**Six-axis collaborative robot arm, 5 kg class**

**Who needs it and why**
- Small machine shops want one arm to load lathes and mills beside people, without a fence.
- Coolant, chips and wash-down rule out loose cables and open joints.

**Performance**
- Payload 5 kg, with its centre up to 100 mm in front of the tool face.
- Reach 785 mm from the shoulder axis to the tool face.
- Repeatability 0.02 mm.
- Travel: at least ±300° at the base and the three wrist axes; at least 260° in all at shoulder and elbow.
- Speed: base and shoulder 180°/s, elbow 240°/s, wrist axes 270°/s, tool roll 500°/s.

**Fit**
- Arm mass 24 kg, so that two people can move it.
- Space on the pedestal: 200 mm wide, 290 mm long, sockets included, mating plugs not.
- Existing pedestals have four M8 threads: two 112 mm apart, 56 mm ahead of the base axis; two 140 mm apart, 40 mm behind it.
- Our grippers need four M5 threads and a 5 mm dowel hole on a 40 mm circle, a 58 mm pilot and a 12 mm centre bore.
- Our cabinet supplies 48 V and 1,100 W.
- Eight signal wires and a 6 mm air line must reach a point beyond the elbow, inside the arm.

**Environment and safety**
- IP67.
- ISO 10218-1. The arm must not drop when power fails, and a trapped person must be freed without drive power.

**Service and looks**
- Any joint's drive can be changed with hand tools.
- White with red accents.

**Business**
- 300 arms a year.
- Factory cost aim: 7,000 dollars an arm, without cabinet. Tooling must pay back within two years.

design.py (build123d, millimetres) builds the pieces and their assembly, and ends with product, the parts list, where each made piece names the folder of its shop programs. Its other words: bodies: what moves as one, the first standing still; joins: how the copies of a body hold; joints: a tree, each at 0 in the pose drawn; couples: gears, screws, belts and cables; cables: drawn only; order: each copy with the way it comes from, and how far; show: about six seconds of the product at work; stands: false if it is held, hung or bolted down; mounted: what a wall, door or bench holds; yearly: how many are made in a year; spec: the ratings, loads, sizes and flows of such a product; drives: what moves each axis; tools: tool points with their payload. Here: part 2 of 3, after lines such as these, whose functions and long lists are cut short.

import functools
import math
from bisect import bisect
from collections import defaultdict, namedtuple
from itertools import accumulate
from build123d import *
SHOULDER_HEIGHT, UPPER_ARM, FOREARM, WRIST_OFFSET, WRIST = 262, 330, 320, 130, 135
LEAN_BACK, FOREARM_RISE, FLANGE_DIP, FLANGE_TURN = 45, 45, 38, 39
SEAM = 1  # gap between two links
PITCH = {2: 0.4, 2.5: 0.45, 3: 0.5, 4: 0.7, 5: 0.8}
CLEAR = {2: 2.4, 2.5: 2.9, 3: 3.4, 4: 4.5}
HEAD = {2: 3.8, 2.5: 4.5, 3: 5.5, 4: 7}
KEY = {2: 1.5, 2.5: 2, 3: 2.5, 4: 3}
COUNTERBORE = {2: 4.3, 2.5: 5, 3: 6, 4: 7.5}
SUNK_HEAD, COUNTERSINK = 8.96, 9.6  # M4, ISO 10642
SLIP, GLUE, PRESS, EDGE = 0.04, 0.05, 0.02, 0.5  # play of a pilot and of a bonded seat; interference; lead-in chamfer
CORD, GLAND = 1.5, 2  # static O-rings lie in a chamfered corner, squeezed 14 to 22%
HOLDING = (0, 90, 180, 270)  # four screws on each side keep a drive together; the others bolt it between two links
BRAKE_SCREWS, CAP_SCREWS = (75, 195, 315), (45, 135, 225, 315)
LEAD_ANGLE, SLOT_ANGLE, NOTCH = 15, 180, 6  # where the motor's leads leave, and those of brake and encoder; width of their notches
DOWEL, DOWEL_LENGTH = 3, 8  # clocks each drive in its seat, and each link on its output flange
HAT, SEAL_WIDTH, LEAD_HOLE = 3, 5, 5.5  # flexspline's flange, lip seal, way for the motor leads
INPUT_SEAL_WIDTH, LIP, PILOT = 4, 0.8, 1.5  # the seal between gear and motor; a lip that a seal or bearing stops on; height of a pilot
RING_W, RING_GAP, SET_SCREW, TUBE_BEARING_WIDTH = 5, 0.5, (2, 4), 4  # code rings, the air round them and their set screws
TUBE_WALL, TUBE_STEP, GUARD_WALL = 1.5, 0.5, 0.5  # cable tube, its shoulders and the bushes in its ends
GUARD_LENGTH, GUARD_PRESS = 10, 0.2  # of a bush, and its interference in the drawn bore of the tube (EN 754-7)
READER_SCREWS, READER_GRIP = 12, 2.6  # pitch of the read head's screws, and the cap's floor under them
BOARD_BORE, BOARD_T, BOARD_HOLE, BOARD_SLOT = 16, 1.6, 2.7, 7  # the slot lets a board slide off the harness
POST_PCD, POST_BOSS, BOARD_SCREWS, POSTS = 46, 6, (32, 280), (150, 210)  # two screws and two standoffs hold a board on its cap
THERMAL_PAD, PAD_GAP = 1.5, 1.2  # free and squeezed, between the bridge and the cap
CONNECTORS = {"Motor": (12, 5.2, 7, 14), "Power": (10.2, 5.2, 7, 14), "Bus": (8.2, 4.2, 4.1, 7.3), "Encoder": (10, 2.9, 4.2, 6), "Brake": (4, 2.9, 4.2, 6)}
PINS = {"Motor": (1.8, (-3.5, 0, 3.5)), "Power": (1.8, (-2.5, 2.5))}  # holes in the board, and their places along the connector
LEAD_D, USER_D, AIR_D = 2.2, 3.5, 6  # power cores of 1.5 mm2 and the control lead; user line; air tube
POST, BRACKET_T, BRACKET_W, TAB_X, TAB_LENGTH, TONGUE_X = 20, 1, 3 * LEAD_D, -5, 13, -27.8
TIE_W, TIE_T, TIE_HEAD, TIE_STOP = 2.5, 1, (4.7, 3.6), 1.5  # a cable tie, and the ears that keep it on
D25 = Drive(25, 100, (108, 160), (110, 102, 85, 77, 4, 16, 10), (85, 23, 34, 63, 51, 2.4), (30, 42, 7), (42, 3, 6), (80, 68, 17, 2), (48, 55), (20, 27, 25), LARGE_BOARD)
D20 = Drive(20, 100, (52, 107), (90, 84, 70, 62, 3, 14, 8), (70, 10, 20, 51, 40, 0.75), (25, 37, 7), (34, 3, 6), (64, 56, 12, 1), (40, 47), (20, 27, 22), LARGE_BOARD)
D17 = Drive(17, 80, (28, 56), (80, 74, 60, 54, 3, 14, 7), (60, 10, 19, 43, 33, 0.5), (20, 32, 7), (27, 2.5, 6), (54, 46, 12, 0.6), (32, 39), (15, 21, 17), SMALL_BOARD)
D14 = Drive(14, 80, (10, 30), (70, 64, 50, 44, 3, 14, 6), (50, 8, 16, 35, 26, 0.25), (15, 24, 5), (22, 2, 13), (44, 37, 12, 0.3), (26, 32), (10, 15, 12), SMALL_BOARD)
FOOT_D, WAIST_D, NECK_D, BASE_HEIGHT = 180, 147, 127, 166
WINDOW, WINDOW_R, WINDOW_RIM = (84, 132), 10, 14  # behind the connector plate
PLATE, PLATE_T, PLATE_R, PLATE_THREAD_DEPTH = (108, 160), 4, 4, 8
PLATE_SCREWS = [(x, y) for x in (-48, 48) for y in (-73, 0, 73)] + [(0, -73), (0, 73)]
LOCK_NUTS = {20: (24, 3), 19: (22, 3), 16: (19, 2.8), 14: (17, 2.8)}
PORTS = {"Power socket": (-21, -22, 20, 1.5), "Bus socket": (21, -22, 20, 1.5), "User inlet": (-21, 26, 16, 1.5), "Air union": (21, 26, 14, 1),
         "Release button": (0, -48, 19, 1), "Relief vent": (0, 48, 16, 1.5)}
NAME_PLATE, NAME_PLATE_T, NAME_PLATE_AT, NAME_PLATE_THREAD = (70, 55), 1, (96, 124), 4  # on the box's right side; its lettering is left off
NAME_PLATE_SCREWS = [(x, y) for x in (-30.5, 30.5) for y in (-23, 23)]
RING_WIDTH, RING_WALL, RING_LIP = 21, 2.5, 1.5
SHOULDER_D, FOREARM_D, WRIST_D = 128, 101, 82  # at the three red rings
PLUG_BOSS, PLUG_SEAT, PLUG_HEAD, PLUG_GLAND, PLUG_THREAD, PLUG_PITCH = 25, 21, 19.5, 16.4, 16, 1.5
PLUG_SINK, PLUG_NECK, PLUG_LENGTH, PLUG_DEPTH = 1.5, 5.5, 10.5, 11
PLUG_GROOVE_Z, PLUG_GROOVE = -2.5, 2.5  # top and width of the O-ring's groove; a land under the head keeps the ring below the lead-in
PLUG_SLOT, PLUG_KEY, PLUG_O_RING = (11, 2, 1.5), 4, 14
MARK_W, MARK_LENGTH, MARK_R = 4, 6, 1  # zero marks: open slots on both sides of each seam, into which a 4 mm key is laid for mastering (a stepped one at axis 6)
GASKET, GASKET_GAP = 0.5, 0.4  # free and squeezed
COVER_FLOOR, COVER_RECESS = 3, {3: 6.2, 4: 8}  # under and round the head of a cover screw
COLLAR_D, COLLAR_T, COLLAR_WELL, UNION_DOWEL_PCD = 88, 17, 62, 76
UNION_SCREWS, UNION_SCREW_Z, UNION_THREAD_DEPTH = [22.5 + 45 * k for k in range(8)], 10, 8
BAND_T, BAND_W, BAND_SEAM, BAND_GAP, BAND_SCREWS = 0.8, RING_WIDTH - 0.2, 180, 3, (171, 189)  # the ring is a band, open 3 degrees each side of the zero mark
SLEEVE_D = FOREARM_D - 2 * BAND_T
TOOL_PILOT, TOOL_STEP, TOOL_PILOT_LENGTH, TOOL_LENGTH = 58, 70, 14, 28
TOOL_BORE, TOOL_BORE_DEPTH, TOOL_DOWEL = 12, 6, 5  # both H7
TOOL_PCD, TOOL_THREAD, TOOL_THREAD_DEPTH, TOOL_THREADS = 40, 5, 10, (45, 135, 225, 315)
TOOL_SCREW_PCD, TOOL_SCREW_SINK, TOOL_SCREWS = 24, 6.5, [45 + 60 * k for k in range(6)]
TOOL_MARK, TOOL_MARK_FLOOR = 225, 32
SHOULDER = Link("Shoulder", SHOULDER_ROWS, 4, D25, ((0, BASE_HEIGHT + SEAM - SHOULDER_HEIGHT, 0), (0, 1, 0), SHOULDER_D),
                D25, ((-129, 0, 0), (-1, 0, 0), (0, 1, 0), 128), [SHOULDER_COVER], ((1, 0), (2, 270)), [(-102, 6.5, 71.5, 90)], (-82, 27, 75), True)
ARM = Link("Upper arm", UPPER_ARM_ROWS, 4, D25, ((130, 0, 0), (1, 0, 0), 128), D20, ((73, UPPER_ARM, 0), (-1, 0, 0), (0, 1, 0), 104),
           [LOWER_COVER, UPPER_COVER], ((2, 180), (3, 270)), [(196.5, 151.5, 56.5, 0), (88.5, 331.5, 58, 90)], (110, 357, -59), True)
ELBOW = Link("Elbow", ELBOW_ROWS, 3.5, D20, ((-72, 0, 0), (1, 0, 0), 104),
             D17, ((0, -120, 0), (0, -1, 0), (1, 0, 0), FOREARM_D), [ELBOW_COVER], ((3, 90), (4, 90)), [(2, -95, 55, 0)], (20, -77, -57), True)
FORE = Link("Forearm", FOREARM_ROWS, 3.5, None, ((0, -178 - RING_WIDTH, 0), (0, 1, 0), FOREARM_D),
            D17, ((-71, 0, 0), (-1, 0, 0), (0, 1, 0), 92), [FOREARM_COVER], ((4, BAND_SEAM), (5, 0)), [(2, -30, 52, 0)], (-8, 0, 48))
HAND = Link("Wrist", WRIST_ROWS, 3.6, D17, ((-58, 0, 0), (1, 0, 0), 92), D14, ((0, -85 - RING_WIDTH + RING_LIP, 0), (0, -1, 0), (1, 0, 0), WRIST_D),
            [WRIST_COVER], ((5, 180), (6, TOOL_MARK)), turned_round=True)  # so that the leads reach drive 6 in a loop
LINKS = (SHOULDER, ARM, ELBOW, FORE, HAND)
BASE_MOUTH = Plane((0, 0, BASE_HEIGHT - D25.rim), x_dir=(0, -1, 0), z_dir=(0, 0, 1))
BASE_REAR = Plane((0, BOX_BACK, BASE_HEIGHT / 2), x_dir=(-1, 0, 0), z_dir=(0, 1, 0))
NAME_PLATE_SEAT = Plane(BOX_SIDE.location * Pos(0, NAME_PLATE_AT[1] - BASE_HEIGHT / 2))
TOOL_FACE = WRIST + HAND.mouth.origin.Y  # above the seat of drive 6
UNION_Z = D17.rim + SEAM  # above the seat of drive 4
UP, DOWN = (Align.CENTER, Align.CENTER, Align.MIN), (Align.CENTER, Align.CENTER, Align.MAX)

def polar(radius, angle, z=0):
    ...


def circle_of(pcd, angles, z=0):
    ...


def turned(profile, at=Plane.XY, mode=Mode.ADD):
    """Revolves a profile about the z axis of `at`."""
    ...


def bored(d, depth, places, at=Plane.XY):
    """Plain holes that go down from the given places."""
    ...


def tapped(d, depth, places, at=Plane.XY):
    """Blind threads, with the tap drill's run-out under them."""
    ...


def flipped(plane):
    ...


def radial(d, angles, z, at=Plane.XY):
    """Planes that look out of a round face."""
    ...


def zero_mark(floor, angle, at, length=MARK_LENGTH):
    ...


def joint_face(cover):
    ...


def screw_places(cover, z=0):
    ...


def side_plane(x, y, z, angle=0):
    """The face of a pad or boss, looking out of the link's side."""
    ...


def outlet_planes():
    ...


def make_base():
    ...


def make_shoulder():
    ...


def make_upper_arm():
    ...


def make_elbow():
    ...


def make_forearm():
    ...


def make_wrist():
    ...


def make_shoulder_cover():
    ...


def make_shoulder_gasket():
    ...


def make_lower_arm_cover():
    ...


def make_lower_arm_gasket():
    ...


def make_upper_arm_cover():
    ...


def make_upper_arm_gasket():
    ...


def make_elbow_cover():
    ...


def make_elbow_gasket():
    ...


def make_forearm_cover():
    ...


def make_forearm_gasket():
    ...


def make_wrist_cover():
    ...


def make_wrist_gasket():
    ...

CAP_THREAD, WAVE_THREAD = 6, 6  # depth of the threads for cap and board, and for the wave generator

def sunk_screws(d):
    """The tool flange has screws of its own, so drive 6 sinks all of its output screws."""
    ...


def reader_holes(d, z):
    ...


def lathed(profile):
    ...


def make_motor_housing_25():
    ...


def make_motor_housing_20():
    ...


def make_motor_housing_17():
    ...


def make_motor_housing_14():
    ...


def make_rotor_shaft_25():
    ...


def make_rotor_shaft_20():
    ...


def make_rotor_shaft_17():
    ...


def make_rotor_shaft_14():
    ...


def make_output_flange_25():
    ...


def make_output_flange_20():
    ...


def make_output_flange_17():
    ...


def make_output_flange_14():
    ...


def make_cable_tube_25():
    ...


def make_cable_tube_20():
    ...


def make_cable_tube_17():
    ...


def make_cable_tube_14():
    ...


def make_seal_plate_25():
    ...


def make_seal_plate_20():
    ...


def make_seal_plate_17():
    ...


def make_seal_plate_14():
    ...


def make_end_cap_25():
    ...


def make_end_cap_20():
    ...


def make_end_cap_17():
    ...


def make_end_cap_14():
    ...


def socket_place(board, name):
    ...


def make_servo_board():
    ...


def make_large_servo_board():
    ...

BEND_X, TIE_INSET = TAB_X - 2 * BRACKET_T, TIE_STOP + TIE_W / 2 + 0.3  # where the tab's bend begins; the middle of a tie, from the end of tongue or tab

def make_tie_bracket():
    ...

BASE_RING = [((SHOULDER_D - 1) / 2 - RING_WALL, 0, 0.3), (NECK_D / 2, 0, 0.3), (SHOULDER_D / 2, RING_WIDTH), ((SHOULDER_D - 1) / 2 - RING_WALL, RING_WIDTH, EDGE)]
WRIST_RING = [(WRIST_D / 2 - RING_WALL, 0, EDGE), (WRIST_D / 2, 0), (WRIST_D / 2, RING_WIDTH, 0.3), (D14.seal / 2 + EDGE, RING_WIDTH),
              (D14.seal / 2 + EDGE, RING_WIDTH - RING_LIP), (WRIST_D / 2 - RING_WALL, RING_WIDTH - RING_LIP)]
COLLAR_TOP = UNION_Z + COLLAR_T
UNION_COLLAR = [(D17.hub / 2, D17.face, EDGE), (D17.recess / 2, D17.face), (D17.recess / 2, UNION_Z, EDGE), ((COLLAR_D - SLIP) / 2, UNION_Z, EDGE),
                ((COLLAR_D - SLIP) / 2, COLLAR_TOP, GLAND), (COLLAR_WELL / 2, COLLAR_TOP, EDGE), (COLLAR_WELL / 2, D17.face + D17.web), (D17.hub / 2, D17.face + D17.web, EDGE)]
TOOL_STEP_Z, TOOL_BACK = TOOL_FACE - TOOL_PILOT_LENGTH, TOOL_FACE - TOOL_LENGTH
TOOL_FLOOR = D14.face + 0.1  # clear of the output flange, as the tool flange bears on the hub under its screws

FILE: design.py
TOOL_FLANGE = [(0, D14.hub_top), (D14.hub / 2, D14.hub_top), (D14.hub / 2, TOOL_FLOOR, EDGE), (D14.recess / 2, TOOL_FLOOR), (D14.recess / 2, TOOL_BACK, 0.3),
               (TOOL_STEP / 2, TOOL_BACK, EDGE), (TOOL_STEP / 2, TOOL_STEP_Z, EDGE), ((TOOL_PILOT - 0.02) / 2, TOOL_STEP_Z), ((TOOL_PILOT - 0.02) / 2, TOOL_FACE, EDGE),
               (TOOL_BORE / 2, TOOL_FACE, 0.3), (TOOL_BORE / 2, TOOL_FACE - TOOL_BORE_DEPTH), (0, TOOL_FACE - TOOL_BORE_DEPTH)]
PLUG_THREAD_LENGTH = PLUG_LENGTH + PLUG_GROOVE_Z - PLUG_GROOVE
PLUG = [(0, -PLUG_LENGTH), (PLUG_THREAD / 2, -PLUG_LENGTH, 1), (PLUG_THREAD / 2, PLUG_GROOVE_Z - PLUG_GROOVE), (PLUG_O_RING / 2, PLUG_GROOVE_Z - PLUG_GROOVE),
        (PLUG_O_RING / 2, PLUG_GROOVE_Z), (PLUG_THREAD / 2, PLUG_GROOVE_Z), (PLUG_THREAD / 2, -PLUG_SINK), (PLUG_HEAD / 2, -PLUG_SINK), (PLUG_HEAD / 2, 0, EDGE), (0, 0)]
PLUG_KEY_DEPTH = 4
WRIST_RING_NOTCH = (D14.seal / 2 - 1, TOOL_MARK, Plane.XY.offset(RING_WIDTH), MARK_LENGTH + RING_LIP)


def make_base_ring():
    """Like the wrist's ring, it is bonded with the key laid through its notch into the casting's mark."""
    with BuildPart() as ring:
        turned(BASE_RING)
        zero_mark(*SHOULDER.mount_mark, flipped(Plane.XY))
    return ring.part


def make_forearm_ring():
    """A rolled band that hides the union's screws. With its own two screws out, it springs open and slides up the forearm."""
    with BuildPart() as band:
        with BuildSketch(Plane(origin=(0, 0, 0), x_dir=polar(1, BAND_SEAM + BAND_GAP), z_dir=polar(1, BAND_SEAM + BAND_GAP - 90))):
            with Locations((SLEEVE_D / 2, 0)):
                Rectangle(BAND_T, BAND_W, align=(Align.MIN, Align.MIN))
        revolve(axis=Axis.Z, revolution_arc=360 - 2 * BAND_GAP)
        for plane in radial(FOREARM_D, BAND_SCREWS, BAND_W / 2):
            bored(CLEAR[3], BAND_T + 2, [(0, 0, 1)], plane)
    return band.part


def make_wrist_ring():
    with BuildPart() as ring:
        turned(WRIST_RING)
        zero_mark(*WRIST_RING_NOTCH)
    return ring.part


def make_union_collar():
    with BuildPart() as disc:
        turned(UNION_COLLAR)
        bored(CLEAR[D17.screw], D17.web, circle_of(D17.out_pcd, D17.out_bolting, D17.face + D17.web))
        bored(DOWEL + SLIP, D17.web, circle_of(D17.out_pcd, [D17.dowel_angle], D17.face + D17.web))
        bored(DOWEL - PRESS, DOWEL_LENGTH / 2, circle_of(UNION_DOWEL_PCD, [0], COLLAR_TOP))
        for plane in radial(COLLAR_D, UNION_SCREWS, UNION_Z + UNION_SCREW_Z):
            tapped(4, UNION_THREAD_DEPTH, [(0, 0, 0)], plane)
    return disc.part


def make_tool_flange():
    with BuildPart() as flange:
        turned(TOOL_FLANGE)
        bored(CLEAR[4], TOOL_FACE - D14.hub_top, circle_of(TOOL_SCREW_PCD, TOOL_SCREWS, TOOL_FACE))
        bored(COUNTERBORE[4], TOOL_SCREW_SINK, circle_of(TOOL_SCREW_PCD, TOOL_SCREWS, TOOL_FACE))
        tapped(TOOL_THREAD, TOOL_THREAD_DEPTH, circle_of(TOOL_PCD, TOOL_THREADS, TOOL_FACE))  # the tool's four screws
        bored(TOOL_DOWEL, TOOL_BORE_DEPTH + 1, circle_of(TOOL_PCD, [0], TOOL_FACE))  # the tool's dowel
        bored(DOWEL + SLIP, DOWEL_LENGTH / 2 + 1, circle_of(D14.out_pcd, [D14.dowel_angle], TOOL_FLOOR + DOWEL_LENGTH / 2 + 1))
        zero_mark(TOOL_MARK_FLOOR, -TOOL_MARK, flipped(Plane.XY.offset(TOOL_BACK)))
    return flange.part


def make_slotted_plug():
    with BuildPart() as plug:
        turned(PLUG)
        with BuildSketch():
            SlotOverall(*PLUG_SLOT[:2])
        extrude(amount=-PLUG_SLOT[2], mode=Mode.SUBTRACT)
    return plug.part


def make_socket_plug():
    with BuildPart() as plug:
        turned(PLUG)
        with BuildSketch():
            RegularPolygon(PLUG_KEY / 2, 6, major_radius=False)
        extrude(amount=-PLUG_KEY_DEPTH, mode=Mode.SUBTRACT)
    return plug.part


def make_connector_plate():
    with BuildPart() as plate:
        with BuildSketch():
            RectangleRounded(*PLATE, PLATE_R)
        extrude(amount=PLATE_T)
        bored(CLEAR[4], PLATE_T, [(x, y, PLATE_T) for x, y in PLATE_SCREWS])
        for x, y, thread, _ in PORTS.values():
            bored(thread + 0.4, PLATE_T, [(x, y, PLATE_T)])
    return plate.part


def make_name_plate():
    with BuildPart() as plate:
        with BuildSketch():
            RectangleRounded(*NAME_PLATE, 2)
            with Locations(*NAME_PLATE_SCREWS):
                Circle(CLEAR[2.5] / 2, mode=Mode.SUBTRACT)
        extrude(amount=NAME_PLATE_T)
    return plate.part


def make_plate_gasket():
    with BuildPart() as gasket:
        with BuildSketch():
            RectangleRounded(*PLATE, PLATE_R)
            RectangleRounded(*WINDOW, WINDOW_R, mode=Mode.SUBTRACT)
            with Locations(*PLATE_SCREWS):
                Circle(CLEAR[4] / 2, mode=Mode.SUBTRACT)
        extrude(amount=GASKET)
    return gasket.part


# ================================================================ bought parts
def make_flexspline(d):
    cup, top, rim = d.pitch_d / 2, d.foot + HAT, (d.od - SLIP) / 2
    with BuildPart() as hat:
        turned([(d.sleeve / 2, d.foot), (rim, d.foot), (rim, top), (cup, top), (cup, d.spline_top - 1), (cup - 0.5, d.spline_top - 1), (cup - 0.5, top - 0.6), (d.sleeve / 2, top - 0.6)])
        bored(CLEAR[d.screw], HAT, circle_of(d.pcd, d.holding + d.bolting, top))
    return hat.part


def make_outer_race(d):
    low, r, rim = d.foot + HAT, d.spline / 2 + 1, (d.od - SLIP) / 2
    middle = (low + d.race_top) / 2
    with BuildPart() as race:
        turned([(r, low), (rim, low), (rim, d.race_top), (r, d.race_top), (r, middle + 3), (r + 3, middle), (r, middle - 3)])
        bored(CLEAR[d.screw], d.race_top - low, circle_of(d.pcd, d.holding + d.bolting, d.race_top))
    return race.part


def make_inner_race(d):
    """Its crossed rollers are drawn as one ring with it"""
    low, r, bore = d.foot + HAT + 0.6, d.spline / 2 + 0.95, d.pitch_d / 2 + 1.2
    middle = (d.foot + HAT + d.race_top) / 2
    return lathed([(bore, low), (r, low), (r, middle - 3), (r + 3, middle), (r, middle + 3), (r, d.wave_z), (bore, d.wave_z)])


def make_circular_spline(d):
    bore, rim = d.pitch_d / 2 + 0.1, (d.spline - SLIP) / 2
    with BuildPart() as ring:
        turned([(bore, d.wave_z), (rim, d.wave_z), (rim, d.spline_top, EDGE), (bore, d.spline_top)])
        bored(d.screw, d.spline_top - d.wave_z, circle_of(d.out_pcd, [*HOLDING, *d.out_bolting], d.spline_top))
    return ring.part


def make_wave_generator(d):
    """Its oval cam is drawn round"""
    bore, rim, top = d.shoulder / 2, d.pitch_d / 2 - 0.6, d.spline_top - 1
    with BuildPart() as cam:
        turned([(bore, d.wave_z, 0.3), (rim - 3, d.wave_z), (rim - 3, d.wave_z + 1), (rim - 1, d.wave_z + 1), (rim - 1, d.wave_z), (rim, d.wave_z),
                (rim, top), (rim - 1, top), (rim - 1, top - 1), (rim - 3, top - 1), (rim - 3, top), (bore, top)])
        bored(CLEAR[d.wave_screw], top - d.wave_z, circle_of(d.wave_pcd, HOLDING, top))
    return cam.part


def make_stator(d):
    with BuildPart() as stack:
        turned([(d.air_gap / 2, d.stack_z), (d.stator / 2, d.stack_z), (d.stator / 2, d.stack_top), (d.air_gap / 2, d.stack_top)])
        with Locations((0, 0, d.stack_z)), PolarLocations(d.air_gap / 2, 18):
            Box(2, 1.2, d.stack_top - d.stack_z, align=UP, mode=Mode.SUBTRACT)
    return stack.part


def make_winding(d):
    """Only the two heads are drawn"""
    inner, outer, low = d.air_gap / 2 + 1, d.stator / 2 - 2.5, d.coil_top - d.winding
    with BuildPart() as coils:
        turned([(inner, d.stack_top), (outer, d.stack_top), (outer, d.coil_top, 1.2), (inner, d.coil_top, 1.2)])
        turned([(inner, low, 1.2), (outer, low, 1.2), (outer, d.stack_z), (inner, d.stack_z)])
    return coils.part


def make_rotor(d):
    rim, low, top = d.air_gap / 2 - 0.6, d.stack_z - 2, d.stack_top + 2
    with BuildPart() as magnets:
        turned([(d.rotor_bore / 2, low), (rim, low), (rim, top), (d.rotor_bore / 2, top)])
        with Locations((0, 0, low)), PolarLocations(rim, 20):
            Box(3, 0.5, top - low, align=UP, mode=Mode.SUBTRACT)
    return magnets.part


def make_inner_ring(bore, outside, width):
    rim = bore / 2 + 0.16 * (outside - bore)
    return lathed([(bore / 2, 0, 0.3), (rim, 0), (rim, width), (bore / 2, width, 0.3)])


def make_outer_ring(bore, outside, width):
    """Its balls and seals are drawn as one ring with it"""
    shield, rim = bore / 2 + 0.16 * (outside - bore) + 0.05, outside / 2
    land = rim - min(1.5, 0.2 * (outside - bore))
    return lathed([(shield, 0.3), (land, 0.3), (land, 0), (rim, 0, 0.3), (rim, width, 0.3), (land, width), (land, width - 0.3), (shield, width - 0.3)])


def shaft_bearing(d):
    return d.stem, d.bearing, d.width


def tube_bearing(d):
    return d.tube, d.tube_bearing, TUBE_BEARING_WIDTH


BRAKE_GRIP, READER_THREAD, SET_SCREW_Z = 9, 5, 1.8


def make_brake_body(d):
    """Pressure plate, armature and magnet, drawn released."""
    bore, disc, z, pocket = d.stem / 2 + 2.5, d.brake_pcd / 2 - 3.5, d.back, d.brake_z + 1.5
    with BuildPart() as body:
        turned([(bore, z), (d.brake / 2, z), (d.brake / 2, d.brake_z, 0.2), (bore, d.brake_z), (bore, z - 6.9), (bore + 1.5, z - 6.9), (bore + 1.5, pocket), (bore + 5, pocket),
                (bore + 5, z - 6.7), (bore, z - 6.7), (bore, z - 4.7), (disc, z - 4.7), (disc, z - 1.5), (bore, z - 1.5)])
        bored(CLEAR[3], BRAKE_GRIP, circle_of(d.brake_pcd, BRAKE_SCREWS, z))
        bored(COUNTERBORE[3], 10, circle_of(d.brake_pcd, BRAKE_SCREWS, z - BRAKE_GRIP))
        with BuildSketch(Plane.XY.offset(z)):  # notch for the motor leads
            SlotCenterPoint(polar(d.lead_r + 10, LEAD_ANGLE), polar(d.lead_r, LEAD_ANGLE), NOTCH)
        extrude(amount=d.brake_z - z, mode=Mode.SUBTRACT)
    return body.part


def make_brake_coil(d):
    r, pocket = d.stem / 2 + 4, d.brake_z + 1.5
    return lathed([(r, pocket), (r + 3.5, pocket), (r + 3.5, d.back - 7.2), (r, d.back - 7.2)])


def make_brake_disc(d):
    hub, rim, z = d.stem / 2 + 2, d.brake_pcd / 2 - 4, d.back
    with BuildPart() as disc:
        turned([(0, z - 0.5), (hub, z - 0.5), (hub, z - 1.6), (rim, z - 1.6), (rim, z - 4.6), (hub, z - 4.6), (hub, z - 9), (0, z - 9)])
        with BuildSketch(Plane.XY.offset(z)):
            Circle((d.tail + SLIP) / 2)  # twice the play of a pilot, so that the disc slides on a hot shaft
            Rectangle(d.stem, d.across_flats + SLIP, mode=Mode.INTERSECT)
        extrude(amount=-10, mode=Mode.SUBTRACT)
    return disc.part


def set_screw_planes(d):
    """Where the set screws bear: on the full wall of the rotor shaft between its flats, and on the tube."""
    return radial(d.tail, [0], d.motor_ring_z + RING_W - SET_SCREW_Z) + radial(d.journal, [90], d.output_ring_z + SET_SCREW_Z)


def code_ring(d, profile, set_screw):
    """A hub with a set screw; its magnetic track lies beside the screw."""
    with BuildPart() as ring:
        turned(profile)
        bored(SET_SCREW[0], d.ring / 2 + 1, [(0, 0, d.ring / 2)], set_screw)
    return ring.part


def make_motor_code_ring(d):
    """Its lip stops on the shaft's end."""
    low, top, lip = d.motor_ring_z, d.motor_ring_z + RING_W, d.shaft_bore / 2
    return code_ring(d, [(lip, low), (d.ring / 2, low), (d.ring / 2, top), (d.tail / 2, top, 0.3), (d.tail / 2, d.shaft_end), (lip, d.shaft_end)], set_screw_planes(d)[0])


def make_output_code_ring(d):
    low, top, bore = d.output_ring_z, d.output_ring_z + RING_W, (d.journal + SLIP / 2) / 2
    return code_ring(d, [(bore, low), (d.ring / 2, low), (d.ring / 2, top), (bore, top, 0.3)], set_screw_planes(d)[1])


def make_read_head(d):
    """Two sensors, one beside each code ring. Its round back is pushed against the cap's bore, which sets the air gap."""
    with BuildPart() as head:
        with BuildSketch(Plane.XY.offset(d.cap_floor)):
            with Locations(polar(d.ring / 2 + RING_GAP, SLOT_ANGLE)):
                Rectangle(12, READER_SCREWS + 5, rotation=SLOT_ANGLE, align=(Align.MIN, Align.CENTER))
            Circle(d.board.dome_bore / 2, mode=Mode.INTERSECT)
        extrude(amount=2 * RING_W + RING_GAP)
        bored(2, READER_THREAD, reader_holes(d, d.cap_floor + READER_THREAD))
    return head.part


def make_lip_seal(d):
    """A thin seal for robot joints, ordered to the sizes of the reducer."""
    lip, rim, z = d.flange / 2, d.seal / 2 + 0.15, d.seal_z
    return lathed([(rim, z, 0.3), (rim, z + SEAL_WIDTH, 0.3), (lip + 1, z + SEAL_WIDTH), (lip - 0.2, z + 1.5), (lip + 1.2, z + 0.8), (lip + 2.4, z + 3.6), (rim - 1.6, z + 3.6), (rim - 1.6, z)])


def make_input_seal(d):
    """Its lip points toward the grease."""
    lip, rim, top = d.track / 2, d.input_seal / 2 + 0.1, d.plate_top
    z = top - INPUT_SEAL_WIDTH
    return lathed([(lip + 0.8, z), (rim, z, 0.3), (rim, top), (rim - 1, top), (rim - 1, z + 1), (lip + 1.5, z + 1), (lip + 0.8, top - 0.4), (lip - 0.15, top - 1)])


def make_cable_guard(d):
    """A slippery bush, pushed into each end of a cable tube."""
    tube, rim = (d.tube_bore + GUARD_PRESS) / 2, d.tube / 2 - 0.1
    return lathed([(tube - GUARD_WALL, -GUARD_LENGTH), (tube, -GUARD_LENGTH, 0.3), (tube, 0), (rim, 0), (rim, 1.2, 0.3), (tube - GUARD_WALL, 1.2, 0.6)])


def make_lead_grommet():
    r = LEAD_HOLE / 2
    return lathed([(2.1, -0.8), (r + 0.6, -0.8), (r + 0.6, 0), (r + 0.1, 0), (r + 0.1, 6, 0.3), (2.1, 6)])


def make_thermal_pad(board):
    with BuildPart() as pad:
        Box(*board.pad[2:], THERMAL_PAD, align=UP)
    return pad.part


def make_cable_tie():
    """Drawn tight round a strip of the bracket, which lies on z = 0, and the three leads on it; its head is under the strip."""
    with BuildPart() as tie:
        with BuildSketch(Plane.YZ) as loop:
            Rectangle(BRACKET_W, BRACKET_T + LEAD_D, align=(Align.CENTER, Align.MIN))
            fillet(loop.vertices().group_by(Axis.Y)[-1], LEAD_D / 2)
            held = loop.sketch_local
            offset(amount=TIE_T)
            add(held, mode=Mode.SUBTRACT)
        extrude(amount=TIE_W / 2, both=True)
        with Locations((0, 0, -TIE_T)):
            Box(TIE_HEAD[0], TIE_HEAD[0], TIE_HEAD[1], align=DOWN)
    return tie.part


def keyed_outline(length, width):
    """Two cut corners let the plug in one way only."""
    with BuildSketch(mode=Mode.PRIVATE) as outline:
        Rectangle(length, width)
        chamfer(outline.vertices().group_by(Axis.X)[-1], width / 4)
    return outline.sketch


def make_board_socket(kind):
    length, width, height, _ = CONNECTORS[kind]
    with BuildPart() as socket:
        extrude(keyed_outline(length, width), amount=height)
        extrude(Pos(0, 0, height) * keyed_outline(length - 1, width - 1), amount=-0.7 * height, mode=Mode.SUBTRACT)
        if kind in PINS:
            with Locations(*[(x, 0, 0) for x in PINS[kind][1]]):
                Cylinder(PINS[kind][0] / 2 - 0.1, BOARD_T + 0.2, align=DOWN)
    return socket.part


def make_lead_plug(kind, play=0.1):
    length, width, height, top = CONNECTORS[kind]
    with BuildPart() as plug:
        extrude(Pos(0, 0, height) * keyed_outline(length, width), amount=top - height)
        extrude(Pos(0, 0, height) * keyed_outline(length - 1 - play, width - 1 - play), amount=-0.65 * height)
    return plug.part


def make_screw(d, length):
    with BuildPart() as screw:
        turned([(0, -length), (d / 2, -length, 0.12 * d), (d / 2, 0), (HEAD[d] / 2, 0), (HEAD[d] / 2, d, 0.08 * d), (0, d)])
        with BuildSketch(Plane.XY.offset(d)):
            RegularPolygon(KEY[d] / 2, 6, major_radius=False)
        extrude(amount=-0.55 * d, mode=Mode.SUBTRACT)
    return screw.part


def make_button_screw(d, length):
    with BuildPart() as screw:
        with BuildSketch(Plane.XZ):
            with BuildLine():
                rim = Polyline((0.39 * d, 0.55 * d), (0, 0.55 * d), (0, -length), (0.38 * d, -length), (d / 2, 0.12 * d - length), (d / 2, 0), (0.95 * d, 0), (0.95 * d, 0.08 * d))
                RadiusArc(rim @ 1, rim @ 0, -d)
            make_face()
        revolve(axis=Axis.Z)
        with BuildSketch(Plane.XY.offset(0.55 * d)):
            RegularPolygon((KEY[d] - 0.5) / 2, 6, major_radius=False)
        extrude(amount=-0.35 * d, mode=Mode.SUBTRACT)
    return screw.part


def make_sunk_screw(length):
    with BuildPart() as screw:
        turned([(0, -length), (2, -length, 0.48), (2, 2 - SUNK_HEAD / 2), (SUNK_HEAD / 2, 0), (0, 0)])
        with BuildSketch():
            RegularPolygon(1.25, 6, major_radius=False)
        extrude(amount=-1.8, mode=Mode.SUBTRACT)
    return screw.part


def make_set_screw(d, length):
    with BuildPart() as screw:
        turned([(0, -length), (d / 2, -length, 0.12 * d), (d / 2, 0), (0, 0)])
        with BuildSketch():
            RegularPolygon(0.45, 6, major_radius=False)
        extrude(amount=-0.39 * length, mode=Mode.SUBTRACT)
    return screw.part


def make_dowel(d, length):
    return lathed([(0, 0), (d / 2, 0, 0.3), (d / 2, length, 0.3), (0, length)])


STANDOFF_M = 2.5  # both threads, major diameter
STANDOFF_PITCH = PITCH[STANDOFF_M]
STANDOFF_STUD = 6  # stud length
STANDOFF_AF = 5  # width across flats
STANDOFF_DEPTH = 6  # female thread depth


def make_standoff():
    up, down = (Align.CENTER, Align.CENTER, Align.MIN), (Align.CENTER, Align.CENTER, Align.MAX)
    with BuildPart() as standoff:
        Cylinder(0.59 * STANDOFF_AF, POST, align=up)
        chamfer(standoff.edges().filter_by(GeomType.CIRCLE), 0.08 * STANDOFF_AF)  # turned ends, which cut the hexagon's corners
        with BuildSketch():
            RegularPolygon(STANDOFF_AF / 2, 6, major_radius=False, rotation=30)
        extrude(amount=POST, mode=Mode.INTERSECT)
        with Locations((0, 0, POST)):
            Cylinder(STANDOFF_M / 2, STANDOFF_DEPTH, align=down, mode=Mode.SUBTRACT)  # female thread, at its major diameter
        Cylinder(STANDOFF_M / 2 - 0.65 * STANDOFF_PITCH, 1.5 * STANDOFF_PITCH, align=down)  # undercut
        with Locations((0, 0, -1.5 * STANDOFF_PITCH)):
            Cylinder(STANDOFF_M / 2, STANDOFF_STUD - 1.5 * STANDOFF_PITCH, align=down)  # stud
        chamfer(standoff.edges().group_by(Axis.Z)[0], 0.6 * STANDOFF_PITCH)
    return standoff.part


def make_o_ring(bore):
    with BuildPart() as ring:
        Torus((bore + CORD) / 2, CORD / 2)
    return ring.part


SEALING_WASHER = 1


def make_sealing_washer():
    return lathed([(2.1, 0), (HEAD[4] / 2, 0), (HEAD[4] / 2, SEALING_WASHER), (2.1, SEALING_WASHER)])


def make_lock_nut(thread):
    across, height = LOCK_NUTS[thread]
    with BuildPart() as nut:
        with BuildSketch():
            RegularPolygon(across / 2, 6, major_radius=False)
            Circle(thread / 2, mode=Mode.SUBTRACT)
        extrude(amount=height)
    return nut.part


PORT_STEM = 12


USER_PLUG = (7, 18, 5, 6)  # diameter and length of its body and of its nose


def make_panel_socket(thread, barrel, height, pins, feed_through=False):
    """A round socket on a threaded stem, with a seal under its hexagon. Its back has solder cups, a potted lead, or a second socket."""
    with BuildPart() as shell:
        with BuildSketch():
            RegularPolygon(thread / 2 + 2.5, 6, major_radius=False)
        extrude(amount=3)
        turned([(0, -PORT_STEM), (thread / 2, -PORT_STEM, 0.8), (thread / 2, 1), (barrel / 2, 1), (barrel / 2, height, EDGE), (0, height)])
        with BuildSketch(Plane.XY.offset(height)):
            Circle(barrel / 2 - 1.5)
            Circle(barrel / 2 - 3, mode=Mode.SUBTRACT)
            with PolarLocations(barrel / 5, pins):
                Circle(barrel / 30, mode=Mode.ADD)
        extrude(amount=-7, mode=Mode.SUBTRACT)
        if feed_through:
            bored(USER_PLUG[2], USER_PLUG[3], [(0, 0, USER_PLUG[3] - PORT_STEM)])
    return shell.part


def make_user_plug():
    """Slim enough to follow the other leads through the cable tubes. It latches in its socket, and its collet grips the line."""
    body, length, nose, reach = USER_PLUG
    return lathed([(0, -length), (body / 2, -length, 1), (body / 2, 0), ((nose + PRESS) / 2, 0), ((nose + PRESS) / 2, reach - 0.5, EDGE), (0, reach - 0.5)])


BUTTON_D, BUTTON_STEM, BUTTON_STROKE = 14, 22, 2


def make_release_button():
    r, bore = PORTS["Release button"][2] / 2, BUTTON_D / 2 + 0.05
    return lathed([(0, -BUTTON_STEM), (r - 1.5, -BUTTON_STEM), (r - 1.5, -PORT_STEM), (r, -PORT_STEM, EDGE), (r, 0), (r + 1.5, 0), (r + 1.5, 2, 0.8),
                   (bore, 2), (bore, -2), (bore + 1, -2), (bore + 1, -3 - BUTTON_STROKE), (0, -3 - BUTTON_STROKE)])


def make_button_cap():
    """The switch's spring is drawn as a stem"""
    r = BUTTON_D / 2
    return lathed([(0, -3 - BUTTON_STROKE), (2, -3 - BUTTON_STROKE), (2, -3), (r + 1, -3), (r + 1, -2), (r, -2), (r, 2, 0.3), (0, 2)])


def make_relief_vent():
    """Lets a leak of the air tube out of the sealed arm."""
    r = PORTS["Relief vent"][2] / 2
    with BuildPart() as vent:
        with BuildSketch():
            RegularPolygon(r + 1.5, 6, major_radius=False)
        extrude(amount=3)
        turned([(0, -PORT_STEM), (r, -PORT_STEM, 0.8), (r, 3), (r + 1, 3), (r + 1, 8, 1), (0, 8)])
        bored(2 * r - 4, PORT_STEM + 5, [(0, 0, 5)])
    return vent.part

def make_air_union():
    with BuildPart() as union:
        with BuildSketch():
            RegularPolygon(8.5, 6, major_radius=False)
        extrude(amount=3)
        turned([(0, -PORT_STEM), (7, -PORT_STEM, 0.6), (7, 1), (4.5, 1), (4.5, 4), (5.5, 4), (5.5, 5), (0, 5)])
        with BuildSketch(Plane.XY.offset(-PORT_STEM - 4)):  # the swivel's nut clamps the tube, and is slim enough to pass an M14 thread
            RegularPolygon(5.5, 6, major_radius=False)
        extrude(amount=5)
        bored(4, PORT_STEM + 9, [(0, 0, 5)])
        bored(6, 9, [(0, 0, 5), (0, 0, 5 - PORT_STEM)])
    return union.part


# ================================================================ where everything stands, and in which order it goes together
X, Z = Vector(1, 0, 0), Vector(0, 0, 1)
ALONG_ARM, ALONG_FOREARM, ALONG_TOOL = (Vector(0, 1, 0).rotate(Axis.X, a) for a in (90 - LEAN_BACK, 180 - FOREARM_RISE, 180 + FLANGE_DIP))
AXIS_2 = Z * SHOULDER_HEIGHT
AXIS_3 = AXIS_2 + ALONG_ARM * UPPER_ARM
AXIS_5 = AXIS_3 + ALONG_FOREARM * FOREARM
WRIST_POINT = AXIS_5 - X * WRIST_OFFSET
FRAME = {link: Plane(origin, x_dir=x, z_dir=x.cross(y)).location for link, origin, x, y in (
    (SHOULDER, AXIS_2, X, Z), (ARM, AXIS_2, -X, ALONG_ARM), (ELBOW, AXIS_3, X, -ALONG_FOREARM), (FORE, AXIS_5, X, ALONG_FOREARM), (HAND, WRIST_POINT, -X, -ALONG_TOOL))}

# A joint: its drive, the body that seats it and the one that it turns, the drive's frame on each, axis, range from this pose, degrees a second.
Joint = namedtuple("Joint", "name drive on moves fixed output axis range speed")


def seated(link):
    return FRAME[link] * link.seat.location


def carried(link):
    return FRAME[link] * link.end.offset(-(link.on or D17).rim - SEAM).location


TWO_TURNS = [-360, 360]
JOINTS = (
    Joint("axis 1", D25, "base", "shoulder", BASE_MOUTH.location, carried(SHOULDER), Z, TWO_TURNS, 240),
    Joint("axis 2", D25, "shoulder", "upper arm", seated(SHOULDER), carried(ARM), X, [LEAN_BACK - 150, LEAN_BACK + 150], 210),
    Joint("axis 3", D20, "upper arm", "elbow", seated(ARM), carried(ELBOW), X, [-240, 60], 270),
    Joint("axis 4", D17, "elbow", "forearm", seated(ELBOW), carried(FORE), ALONG_FOREARM, TWO_TURNS, 375),
    Joint("axis 5", D17, "forearm", "wrist", seated(FORE), carried(HAND), X, TWO_TURNS, 300),
    Joint("axis 6", D14, "wrist", "flange", seated(HAND), seated(HAND) * Rot(0, 0, -FLANGE_TURN), ALONG_TOOL, TWO_TURNS, 600))

PLACES, BODIES, JOINS, ORDER, DRIVES, COUPLES = defaultdict(list), defaultdict(list), [], [], [], []
OVER = Rot(180, 0, 0)


def put(name, body, place):
    """Sets one more copy of a piece on a body, and gives its name."""
    PLACES[name].append(place)
    BODIES[body].append(f"{name}-{len(PLACES[name])}")
    return BODIES[body][-1]


def screws(d, length, body, frame, places, turn=Location(), kind="Screw"):
    return [put(f"{kind} M{d}x{length}", body, frame * Pos(place) * turn) for place in places]


def step(copies, frame, travel):
    """These come along the frame's z axis: from above, or with a negative travel from below."""
    return {"put": copies, "from": tuple(Plane(frame).z_dir * math.copysign(1, travel)), "travel": abs(travel)}


def group(name, first, *steps):
    ORDER.append({"group": name, "steps": [{"put": first}, *steps]})
    return ["@" + name]


def corner_seal(bore, body, frame, z):
    """An O-ring in the corner gland that lies over this height. It is drawn free, not stretched into the corner"""
    return put(f"O-ring {bore}", body, frame * Pos(0, 0, z + 0.3 * GLAND))


def board_frame(joint):
    return joint.fixed * Pos(0, 0, joint.drive.board_z) * OVER


def build_board(joint):
    size, frame, steps = joint.drive.board, board_frame(joint), []
    board = put(size.name, joint.on, frame)
    for name in size.sockets:
        parts = ["header"] if joint.drive is D14 and name.endswith("out") else ["header", "plug"]  # the chain ends at drive 6
        mated = [put(f"{name.split()[0]} {part}", joint.on, frame * socket_place(size, name)) for part in parts]
        JOINS.append([mated[0], board, "solder"])
        steps.append(step(mated, frame, 15))
        if joint.drive is D14 and name == "Bus out":
            end = put("Bus terminator", joint.on, frame * socket_place(size, name))
            JOINS.append([end, mated[0], "press"])  # pushed in by hand and held by its latch
            steps.append(step([end], frame, 15))
    return group(joint.name + " board", [board], *steps)


def fit_board(joint, cap):
    """The steps that put pad, board and tie bracket on a cap."""
    size, frame = joint.drive.board, board_frame(joint)
    pad = put(f"Thermal pad {size.d}", joint.on, frame * Pos(*size.pad[:2], -PAD_GAP))
    top = frame * Pos(0, 0, BOARD_T + POST)
    bracket = put("Tie bracket", joint.on, top)
    places = [Pos(TONGUE_X + TIE_INSET, 0), Pos(TAB_X - BRACKET_T, 0, TIE_INSET - TAB_LENGTH) * Rot(0, 90, 0)]
    ties = [put("Cable tie", joint.on, top * place) for place in places[:1 if joint.drive is D14 else 2]]
    JOINS.extend([[pad, cap, "glue"], *([tie, bracket, "tie"] for tie in ties)])
    return [step([pad], frame, 15), step(build_board(joint), frame, 20), step(screws(2.5, 6, joint.on, frame, circle_of(POST_PCD, BOARD_SCREWS, BOARD_T)), frame, 20),
            step([put("Standoff", joint.on, frame * Pos(place)) for place in circle_of(POST_PCD, POSTS, BOARD_T)], frame, 30),
            step([bracket], frame, 20), step(screws(2.5, 6, joint.on, top, circle_of(POST_PCD, POSTS, BRACKET_T)), frame, 20), {"put": ties, "in_place": "tied"}]


def build_drive(joint):
    """A drive is built on the bench, and then goes into its link as one. Board, cap, code rings, brake and output flange all unscrew for service."""
    d, fixed, output, spin = joint.drive, joint.fixed, joint.output, joint.name + " rotor"
    still, fast, slow = (lambda name, z=0, body=body, frame=frame: put(f"{name} {d.size}", body, frame * Pos(0, 0, z)) for body, frame in ((joint.on, fixed), (spin, fixed), (joint.moves, output)))
    cup, stator, shaft, rotor = still("Motor housing"), [still("Stator"), still("Winding")], fast("Rotor shaft"), fast("Rotor")
    rear, front = [fast("Bearing inner ring", d.rear_z), still("Bearing outer ring", d.rear_z)], [fast("Bearing inner ring", d.front_z), slow("Bearing outer ring", d.front_z)]
    gear = [fast("Wave generator"), still("Flexspline"), still("Output bearing outer race"), slow("Output bearing inner race"), slow("Circular spline")]
    plate, seal, flange, tube, cap = still("Seal plate"), still("Input seal"), slow("Output flange"), slow("Cable tube"), still("End cap")
    steady = [slow("Tube bearing inner ring", d.tube_end), still("Tube bearing outer ring", d.tube_end)]
    dowel = put("Dowel 3x8", joint.moves, output * Pos(polar(d.out_pcd / 2, d.dowel_angle, d.face - DOWEL_LENGTH / 2)))
    seat_dowel = put("Dowel 3x8", joint.on, fixed * Pos(polar(d.pcd / 2, d.seat_dowel, -DOWEL_LENGTH / 2)))
    grommet = put("Lead grommet", joint.on, fixed * Pos(polar(d.lead_r, LEAD_ANGLE, d.floor)) * OVER)
    guards = [put(f"Cable guard {d.size}", joint.moves, output * end) for end in (Pos(0, 0, d.hub_top), Pos(0, 0, d.tube_end) * OVER)] if d is not D14 else []
    # The seal plate and the bearings' outer rings are bonded with a weak retaining compound: they press out again, and the front ring finds its own height.
    JOINS.extend([guard, tube, "press"] for guard in guards)
    JOINS.extend([[stator[0], cup, "glue"], [rotor, shaft, "glue"], [tube, flange, "glue"], [plate, cup, "glue"], [seal, plate, "press"], [dowel, flange, "press"], [seat_dowel, cup, "press"],
                  [rear[0], shaft, "press"], [front[0], shaft, "press"], [steady[0], tube, "press"],
                  [rear[1], cup, "glue"], [front[1], flange, "glue"], [steady[1], cap, "glue"], [grommet, cup, "press"]])
    DRIVES.append({"joint": joint.name, "by": [stator[0], rotor], "rated": d.rated, "peak": d.peak, "speed": joint.speed, "brake": True})
    COUPLES.append({"follows": spin, "drive": joint.name, "ratio": d.ratio + 1, "between": [gear[0], gear[4]], "unit": True})  # the flexspline is held
    armature = group(spin, [shaft], step([rotor], fixed, -70))
    wall = group(joint.name + " seal plate", [plate], step([seal], fixed, 20))
    hub = group(joint.name + " output", [flange], step([tube], fixed, -130), step([dowel], fixed, 30))
    hood = group(joint.name + " cap", [cap], step(steady, fixed, 45), step([still("Read head")], fixed, 45),
                 step(screws(2, 6, joint.on, fixed, reader_holes(d, d.cap_floor - READER_GRIP), OVER), fixed, -20))
    rings = []
    for ring, body, frame, plane in zip((fast("Motor code ring"), slow("Output code ring")), (spin, joint.moves), (fixed, output), set_screw_planes(d)):
        seat = frame * plane.offset(SET_SCREW[1]).location
        rings += [step([ring], fixed, -20), step([put("Set screw M2x4", body, seat)], seat, 15)]
    return group(
        joint.name + " drive", [cup], step([seat_dowel], fixed, -60), step([grommet], fixed, 60), step(rear, fixed, 60), step(stator, fixed, 60), step(armature, fixed, 100),
        step(wall, fixed, 60), step(gear, fixed, 60),
        step(screws(d.screw, {3: 22, 4: 25}[d.screw], joint.on, fixed, circle_of(d.pcd, d.holding, d.race_top)), fixed, 50),
        step(screws(d.wave_screw, WAVE_SCREW[d.size], spin, fixed, circle_of(d.wave_pcd, HOLDING, d.spline_top - 1)), fixed, 40),
        step(front, fixed, 30), step(hub, fixed, 140),
        step(screws(d.screw, {3: 8, 4: 12}[d.screw], joint.moves, output, circle_of(d.out_pcd, sunk_screws(d), d.face - d.screw - 1)), fixed, 40),
        step([still("Brake body"), still("Brake coil"), fast("Brake disc")], fixed, -40),
        step(screws(3, 14, joint.on, fixed, circle_of(d.brake_pcd, BRAKE_SCREWS, d.back - BRAKE_GRIP), OVER), fixed, -40),
        *rings, step(hood, fixed, -45), step(screws(2.5, round(d.back - d.cap_shoulder) + CAP_THREAD - 1, joint.on, fixed, circle_of(d.cap_pcd, CAP_SCREWS, d.cap_shoulder), OVER), fixed, -45),
        *(step([guard], fixed, travel) for guard, travel in zip(guards, (20, -20))), *fit_board(joint, cap))


WAVE_SCREW = {25: 14, 20: 12, 17: 10, 14: 8}


def seat_drive(joint, link):
    d, drive = joint.drive, build_drive(joint)
    seal = put(f"Lip seal {d.size}", joint.on, joint.fixed)
    JOINS.append([seal, link, "press"])
    ORDER.extend([step(drive, joint.fixed, 150), step(screws(d.screw, {3: 30, 4: 35}[d.screw], joint.on, joint.fixed, circle_of(d.pcd, d.bolting, d.race_top)), joint.fixed, 70),
                  step([seal], joint.fixed, 40), step([corner_seal(d.flange - 3, joint.moves, joint.output, d.face - 0.6 * GLAND)], joint.output, 30)])


def bolt_on(joint, copies):
    """The screws go in through the link's open cover."""
    d = joint.drive
    ORDER.extend([step(copies, joint.output, 40), step(screws(d.screw, {3: 20, 4: 25}[d.screw], joint.moves, joint.output, circle_of(d.out_pcd, d.out_bolting, d.face + d.web)), joint.output, 220)])


def close(body, frame, gasket, lid, screw, places, *fittings):
    """The fittings go into the lid on the bench."""
    on_gasket = frame * Pos(0, 0, GASKET_GAP)
    lid = [put(lid, body, on_gasket)]
    lid = group(body + " lid", lid, *fittings) if fittings else lid
    ORDER.extend([step([put(gasket, body, frame * Pos(0, 0, (GASKET_GAP - GASKET) / 2))], frame, 130), step(lid, frame, 130),
                  step(screws(screw, 2 * screw + 2, body, on_gasket, places, kind="Button screw"), frame, 120)])


def assemble():
    j1, j2, j3, j4, j5, j6 = JOINTS
    base = put("Base", "base", Location())
    casting = {link: put(link.name, link.name.lower(), FRAME[link]) for link in LINKS}
    side = NAME_PLATE_SEAT.location
    ORDER.extend([{"put": [base]}, step([put("Name plate", "base", side)], side, 30),
                  step(screws(2.5, 4, "base", side, [(x, y, NAME_PLATE_T) for x, y in NAME_PLATE_SCREWS], kind="Button screw"), side, 30)])
    seat_drive(j1, base)
    ring = put("Base ring", "shoulder", Pos(0, 0, BASE_HEIGHT + SEAM) * Rot(0, 0, -90))
    JOINS.append([ring, casting[SHOULDER], "glue"])
    bolt_on(j1, group("shoulder with ring", [casting[SHOULDER]], step([ring], j1.fixed, -40)))
    seat_drive(j2, casting[SHOULDER])
    bolt_on(j2, [casting[ARM]])
    seat_drive(j3, casting[ARM])
    bolt_on(j3, [casting[ELBOW]])
    seat_drive(j4, casting[ELBOW])

    disc = put("Union collar", "forearm", j4.output)
    dowel = put("Dowel 3x8", "forearm", j4.output * Pos(UNION_DOWEL_PCD / 2, 0, COLLAR_TOP - DOWEL_LENGTH / 2))
    JOINS.append([dowel, disc, "press"])
    bolt_on(j4, group("union", [disc], step([dowel], j4.output, 20)))
    outlets = {name: FRAME[FORE] * plane.location for name, plane in outlet_planes().items()}  # screwed in on the bench, with their lines hanging free out of the sleeve
    forearm = group("forearm with outlets", [casting[FORE]], *(step([put(name, "forearm", frame)], frame, 30) for name, frame in outlets.items()))
    ORDER.extend([step([corner_seal(COLLAR_D - 3, "forearm", j4.output, COLLAR_TOP - 0.6 * GLAND)], j4.output, 30), step(forearm, j4.output, 40)])
    sleeve = FRAME[FORE] * FORE.end.location
    for plane in radial(SLEEVE_D - (COUNTERSINK - SUNK_HEAD), UNION_SCREWS, UNION_SCREW_Z, Plane(sleeve)):
        ORDER.append(step([put("Sunk screw M4x12", "forearm", plane.location)], plane.location, 30))
    ORDER.append({"put": [put("Forearm ring", "forearm", sleeve)], "in_place": "opened"})
    for plane in radial(FOREARM_D, BAND_SCREWS, BAND_W / 2, Plane(sleeve)):
        ORDER.append(step([put("Button screw M3x5", "forearm", plane.location)], plane.location, 30))
    seat_drive(j5, casting[FORE])
    bolt_on(j5, [casting[HAND]])
    seat_drive(j6, casting[HAND])
    ring = put("Wrist ring", "wrist", j6.fixed * Pos(0, 0, D14.rim + RING_LIP - RING_WIDTH))
    JOINS.append([ring, casting[HAND], "glue"])
    seats = circle_of(TOOL_SCREW_PCD, TOOL_SCREWS, TOOL_FACE - TOOL_SCREW_SINK)
    ORDER.extend([step([ring], j6.fixed, 50), step([put("Tool flange", "flange", j6.output)], j6.output, 40),
                  step([put("Sealing washer", "flange", j6.output * Pos(seat)) for seat in seats], j6.output, 20),
                  step(screws(4, 12, "flange", j6.output, [seat + Z * SEALING_WASHER for seat in seats]), j6.output, 30)])

    for link, name, slot in ((SHOULDER, "Slotted plug", 0), (ARM, "Slotted plug", 0), (ELBOW, "Slotted plug", 90), (FORE, "Socket plug", 0)):
        frame, body = FRAME[link] * side_plane(*link.plug, slot).location, link.name.lower()
        sealed = group(body + " plug", [put(name, body, frame)], step([put(f"O-ring {PLUG_O_RING}", body, frame * Pos(0, 0, PLUG_GROOVE_Z - PLUG_GROOVE / 2))], frame, -20))
        ORDER.append(step(sealed, frame, 30))
    for link in LINKS:
        for cover in link.covers:
            close(link.name.lower(), FRAME[link] * joint_face(cover).location, cover.name + " gasket", cover.name + " cover", cover.screw, screw_places(cover, COVER_FLOOR))
    rear = BASE_REAR.location
    outer = {name: rear * Pos(x, y, GASKET_GAP + PLATE_T) for name, (x, y, *_) in PORTS.items()}
    ports = [put(name, "base", place) for name, place in outer.items()] + [put("Release button cap", "base", outer["Release button"])]
    nuts = [put(f"Lock nut M{thread}", "base", rear * Pos(x, y, GASKET_GAP) * OVER) for x, y, thread, _ in PORTS.values()]
    plug = put("User plug", "base", outer["User inlet"] * Pos(0, 0, -PORT_STEM))
    JOINS.append([plug, "User inlet-1", "press"])  # pushed in by hand and held by its latch
    close("base", rear, "Plate gasket", "Connector plate", 4, [(x, y, PLATE_T) for x, y in PLATE_SCREWS], step(ports, rear, 40), step(nuts, rear, -30), step([plug], rear, -30))


assemble()


def copies(name, piece):
    return [place * piece for place in PLACES[name]]


if __name__ == "__main__":
    assembly = Compound(children=[
        *copies("Base", make_base()),  # Base
        *copies("Shoulder", make_shoulder()),  # Shoulder
        *copies("Upper arm", make_upper_arm()),  # Upper arm
        *copies("Elbow", make_elbow()),  # Elbow
        *copies("Forearm", make_forearm()),  # Forearm
        *copies("Wrist", make_wrist()),  # Wrist
        *copies("Servo board", make_servo_board()),  # Servo board
        *copies("Large servo board", make_large_servo_board()),  # Large servo board
        *copies("Tie bracket", make_tie_bracket()),  # Tie bracket
        *copies("Name plate", make_name_plate()),  # Name plate
        *copies("Base ring", make_base_ring()),  # Base ring
        *copies("Union collar", make_union_collar()),  # Union collar
        *copies("Forearm ring", make_forearm_ring()),  # Forearm ring
        *copies("Wrist ring", make_wrist_ring()),  # Wrist ring
        *copies("Tool flange", make_tool_flange()),  # Tool flange
        *copies("Slotted plug", make_slotted_plug()),  # Slotted plug
        *copies("Socket plug", make_socket_plug()),  # Socket plug
        *copies("Shoulder cover", make_shoulder_cover()),  # Shoulder cover
        *copies("Shoulder gasket", make_shoulder_gasket()),  # Shoulder gasket
        *copies("Lower arm cover", make_lower_arm_cover()),  # Lower arm cover
        *copies("Lower arm gasket", make_lower_arm_gasket()),  # Lower arm gasket
        *copies("Upper arm cover", make_upper_arm_cover()),  # Upper arm cover
        *copies("Upper arm gasket", make_upper_arm_gasket()),  # Upper arm gasket
        *copies("Elbow cover", make_elbow_cover()),  # Elbow cover
        *copies("Elbow gasket", make_elbow_gasket()),  # Elbow gasket
        *copies("Forearm cover", make_forearm_cover()),  # Forearm cover
        *copies("Forearm gasket", make_forearm_gasket()),  # Forearm gasket
        *copies("Wrist cover", make_wrist_cover()),  # Wrist cover
        *copies("Wrist gasket", make_wrist_gasket()),  # Wrist gasket
        *copies("Connector plate", make_connector_plate()),  # Connector plate
        *copies("Plate gasket", make_plate_gasket()),  # Plate gasket
        *copies("Motor housing 25", make_motor_housing_25()),  # Motor housing 25
        *copies("Stator 25", make_stator(D25)),  # Stator 25
        *copies("Winding 25", make_winding(D25)),  # Winding 25
        *copies("Rotor shaft 25", make_rotor_shaft_25()),  # Rotor shaft 25
        *copies("Rotor 25", make_rotor(D25)),  # Rotor 25
        *copies("Bearing inner ring 25", make_inner_ring(*shaft_bearing(D25))),  # Bearing inner ring 25
        *copies("Bearing outer ring 25", make_outer_ring(*shaft_bearing(D25))),  # Bearing outer ring 25
        *copies("Wave generator 25", make_wave_generator(D25)),  # Wave generator 25
        *copies("Flexspline 25", make_flexspline(D25)),  # Flexspline 25
        *copies("Output bearing outer race 25", make_outer_race(D25)),  # Output bearing outer race 25
        *copies("Output bearing inner race 25", make_inner_race(D25)),  # Output bearing inner race 25
        *copies("Circular spline 25", make_circular_spline(D25)),  # Circular spline 25
        *copies("Output flange 25", make_output_flange_25()),  # Output flange 25
        *copies("Cable tube 25", make_cable_tube_25()),  # Cable tube 25
        *copies("Motor code ring 25", make_motor_code_ring(D25)),  # Motor code ring 25
        *copies("Output code ring 25", make_output_code_ring(D25)),  # Output code ring 25
        *copies("Cable guard 25", make_cable_guard(D25)),  # Cable guard 25
        *copies("Brake body 25", make_brake_body(D25)),  # Brake body 25
        *copies("Brake coil 25", make_brake_coil(D25)),  # Brake coil 25
        *copies("Brake disc 25", make_brake_disc(D25)),  # Brake disc 25
        *copies("Read head 25", make_read_head(D25)),  # Read head 25
        *copies("Lip seal 25", make_lip_seal(D25)),  # Lip seal 25
        *copies("Seal plate 25", make_seal_plate_25()),  # Seal plate 25
        *copies("Input seal 25", make_input_seal(D25)),  # Input seal 25
        *copies("End cap 25", make_end_cap_25()),  # End cap 25
        *copies("Tube bearing inner ring 25", make_inner_ring(*tube_bearing(D25))),  # Tube bearing inner ring 25
        *copies("Tube bearing outer ring 25", make_outer_ring(*tube_bearing(D25))),  # Tube bearing outer ring 25
        *copies("Motor housing 20", make_motor_housing_20()),  # Motor housing 20
        *copies("Stator 20", make_stator(D20)),  # Stator 20
        *copies("Winding 20", make_winding(D20)),  # Winding 20
        *copies("Rotor shaft 20", make_rotor_shaft_20()),  # Rotor shaft 20
        *copies("Rotor 20", make_rotor(D20)),  # Rotor 20
        *copies("Bearing inner ring 20", make_inner_ring(*shaft_bearing(D20))),  # Bearing inner ring 20
        *copies("Bearing outer ring 20", make_outer_ring(*shaft_bearing(D20))),  # Bearing outer ring 20
        *copies("Wave generator 20", make_wave_generator(D20)),  # Wave generator 20
        *copies("Flexspline 20", make_flexspline(D20)),  # Flexspline 20
        *copies("Output bearing outer race 20", make_outer_race(D20)),  # Output bearing outer race 20
        *copies("Output bearing inner race 20", make_inner_race(D20)),  # Output bearing inner race 20
        *copies("Circular spline 20", make_circular_spline(D20)),  # Circular spline 20
        *copies("Output flange 20", make_output_flange_20()),  # Output flange 20
        *copies("Cable tube 20", make_cable_tube_20()),  # Cable tube 20
        *copies("Motor code ring 20", make_motor_code_ring(D20)),  # Motor code ring 20
        *copies("Output code ring 20", make_output_code_ring(D20)),  # Output code ring 20
        *copies("Cable guard 20", make_cable_guard(D20)),  # Cable guard 20
        *copies("Brake body 20", make_brake_body(D20)),  # Brake body 20
        *copies("Brake coil 20", make_brake_coil(D20)),  # Brake coil 20
        *copies("Brake disc 20", make_brake_disc(D20)),  # Brake disc 20
        *copies("Read head 20", make_read_head(D20)),  # Read head 20
        *copies("Lip seal 20", make_lip_seal(D20)),  # Lip seal 20
        *copies("Seal plate 20", make_seal_plate_20()),  # Seal plate 20
        *copies("Input seal 20", make_input_seal(D20)),  # Input seal 20
        *copies("End cap 20", make_end_cap_20()),  # End cap 20
        *copies("Tube bearing inner ring 20", make_inner_ring(*tube_bearing(D20))),  # Tube bearing inner ring 20
        *copies("Tube bearing outer ring 20", make_outer_ring(*tube_bearing(D20))),  # Tube bearing outer ring 20
        *copies("Motor housing 17", make_motor_housing_17()),  # Motor housing 17
        *copies("Stator 17", make_stator(D17)),  # Stator 17
        *copies("Winding 17", make_winding(D17)),  # Winding 17
        *copies("Rotor shaft 17", make_rotor_shaft_17()),  # Rotor shaft 17
        *copies("Rotor 17", make_rotor(D17)),  # Rotor 17
        *copies("Bearing inner ring 17", make_inner_ring(*shaft_bearing(D17))),  # Bearing inner ring 17
        *copies("Bearing outer ring 17", make_outer_ring(*shaft_bearing(D17))),  # Bearing outer ring 17
        *copies("Wave generator 17", make_wave_generator(D17)),  # Wave generator 17
        *copies("Flexspline 17", make_flexspline(D17)),  # Flexspline 17
        *copies("Output bearing outer race 17", make_outer_race(D17)),  # Output bearing outer race 17
        *copies("Output bearing inner race 17", make_inner_race(D17)),  # Output bearing inner race 17
        *copies("Circular spline 17", make_circular_spline(D17)),  # Circular spline 17
        *copies("Output flange 17", make_output_flange_17()),  # Output flange 17
        *copies("Cable tube 17", make_cable_tube_17()),  # Cable tube 17
        *copies("Motor code ring 17", make_motor_code_ring(D17)),  # Motor code ring 17
        *copies("Output code ring 17", make_output_code_ring(D17)),  # Output code ring 17
        *copies("Cable guard 17", make_cable_guard(D17)),  # Cable guard 17
        *copies("Brake body 17", make_brake_body(D17)),  # Brake body 17
        *copies("Brake coil 17", make_brake_coil(D17)),  # Brake coil 17
        *copies("Brake disc 17", make_brake_disc(D17)),  # Brake disc 17
        *copies("Read head 17", make_read_head(D17)),  # Read head 17
        *copies("Lip seal 17", make_lip_seal(D17)),  # Lip seal 17
        *copies("Seal plate 17", make_seal_plate_17()),  # Seal plate 17
        *copies("Input seal 17", make_input_seal(D17)),  # Input seal 17
        *copies("End cap 17", make_end_cap_17()),  # End cap 17
        *copies("Tube bearing inner ring 17", make_inner_ring(*tube_bearing(D17))),  # Tube bearing inner ring 17
        *copies("Tube bearing outer ring 17", make_outer_ring(*tube_bearing(D17))),  # Tube bearing outer ring 17
        *copies("Motor housing 14", make_motor_housing_14()),  # Motor housing 14
        *copies("Stator 14", make_stator(D14)),  # Stator 14
        *copies("Winding 14", make_winding(D14)),  # Winding 14
        *copies("Rotor shaft 14", make_rotor_shaft_14()),  # Rotor shaft 14
        *copies("Rotor 14", make_rotor(D14)),  # Rotor 14
        *copies("Bearing inner ring 14", make_inner_ring(*shaft_bearing(D14))),  # Bearing inner ring 14
        *copies("Bearing outer ring 14", make_outer_ring(*shaft_bearing(D14))),  # Bearing outer ring 14
        *copies("Wave generator 14", make_wave_generator(D14)),  # Wave generator 14
        *copies("Flexspline 14", make_flexspline(D14)),  # Flexspline 14
        *copies("Output bearing outer race 14", make_outer_race(D14)),  # Output bearing outer race 14
        *copies("Output bearing inner race 14", make_inner_race(D14)),  # Output bearing inner race 14
        *copies("Circular spline 14", make_circular_spline(D14)),  # Circular spline 14
        *copies("Output flange 14", make_output_flange_14()),  # Output flange 14
        *copies("Cable tube 14", make_cable_tube_14()),  # Cable tube 14
        *copies("Motor code ring 14", make_motor_code_ring(D14)),  # Motor code ring 14
        *copies("Output code ring 14", make_output_code_ring(D14)),  # Output code ring 14
        *copies("Brake body 14", make_brake_body(D14)),  # Brake body 14
        *copies("Brake coil 14", make_brake_coil(D14)),  # Brake coil 14
        *copies("Brake disc 14", make_brake_disc(D14)),  # Brake disc 14
        *copies("Read head 14", make_read_head(D14)),  # Read head 14
        *copies("Lip seal 14", make_lip_seal(D14)),  # Lip seal 14
        *copies("Seal plate 14", make_seal_plate_14()),  # Seal plate 14
        *copies("Input seal 14", make_input_seal(D14)),  # Input seal 14
        *copies("End cap 14", make_end_cap_14()),  # End cap 14
        *copies("Tube bearing inner ring 14", make_inner_ring(*tube_bearing(D14))),  # Tube bearing inner ring 14
        *copies("Tube bearing outer ring 14", make_outer_ring(*tube_bearing(D14))),  # Tube bearing outer ring 14
        *copies("Dowel 3x8", make_dowel(DOWEL, DOWEL_LENGTH)),  # Dowel 3x8
        *copies("Lead grommet", make_lead_grommet()),  # Lead grommet
        *copies("Standoff", make_standoff()),  # Standoff
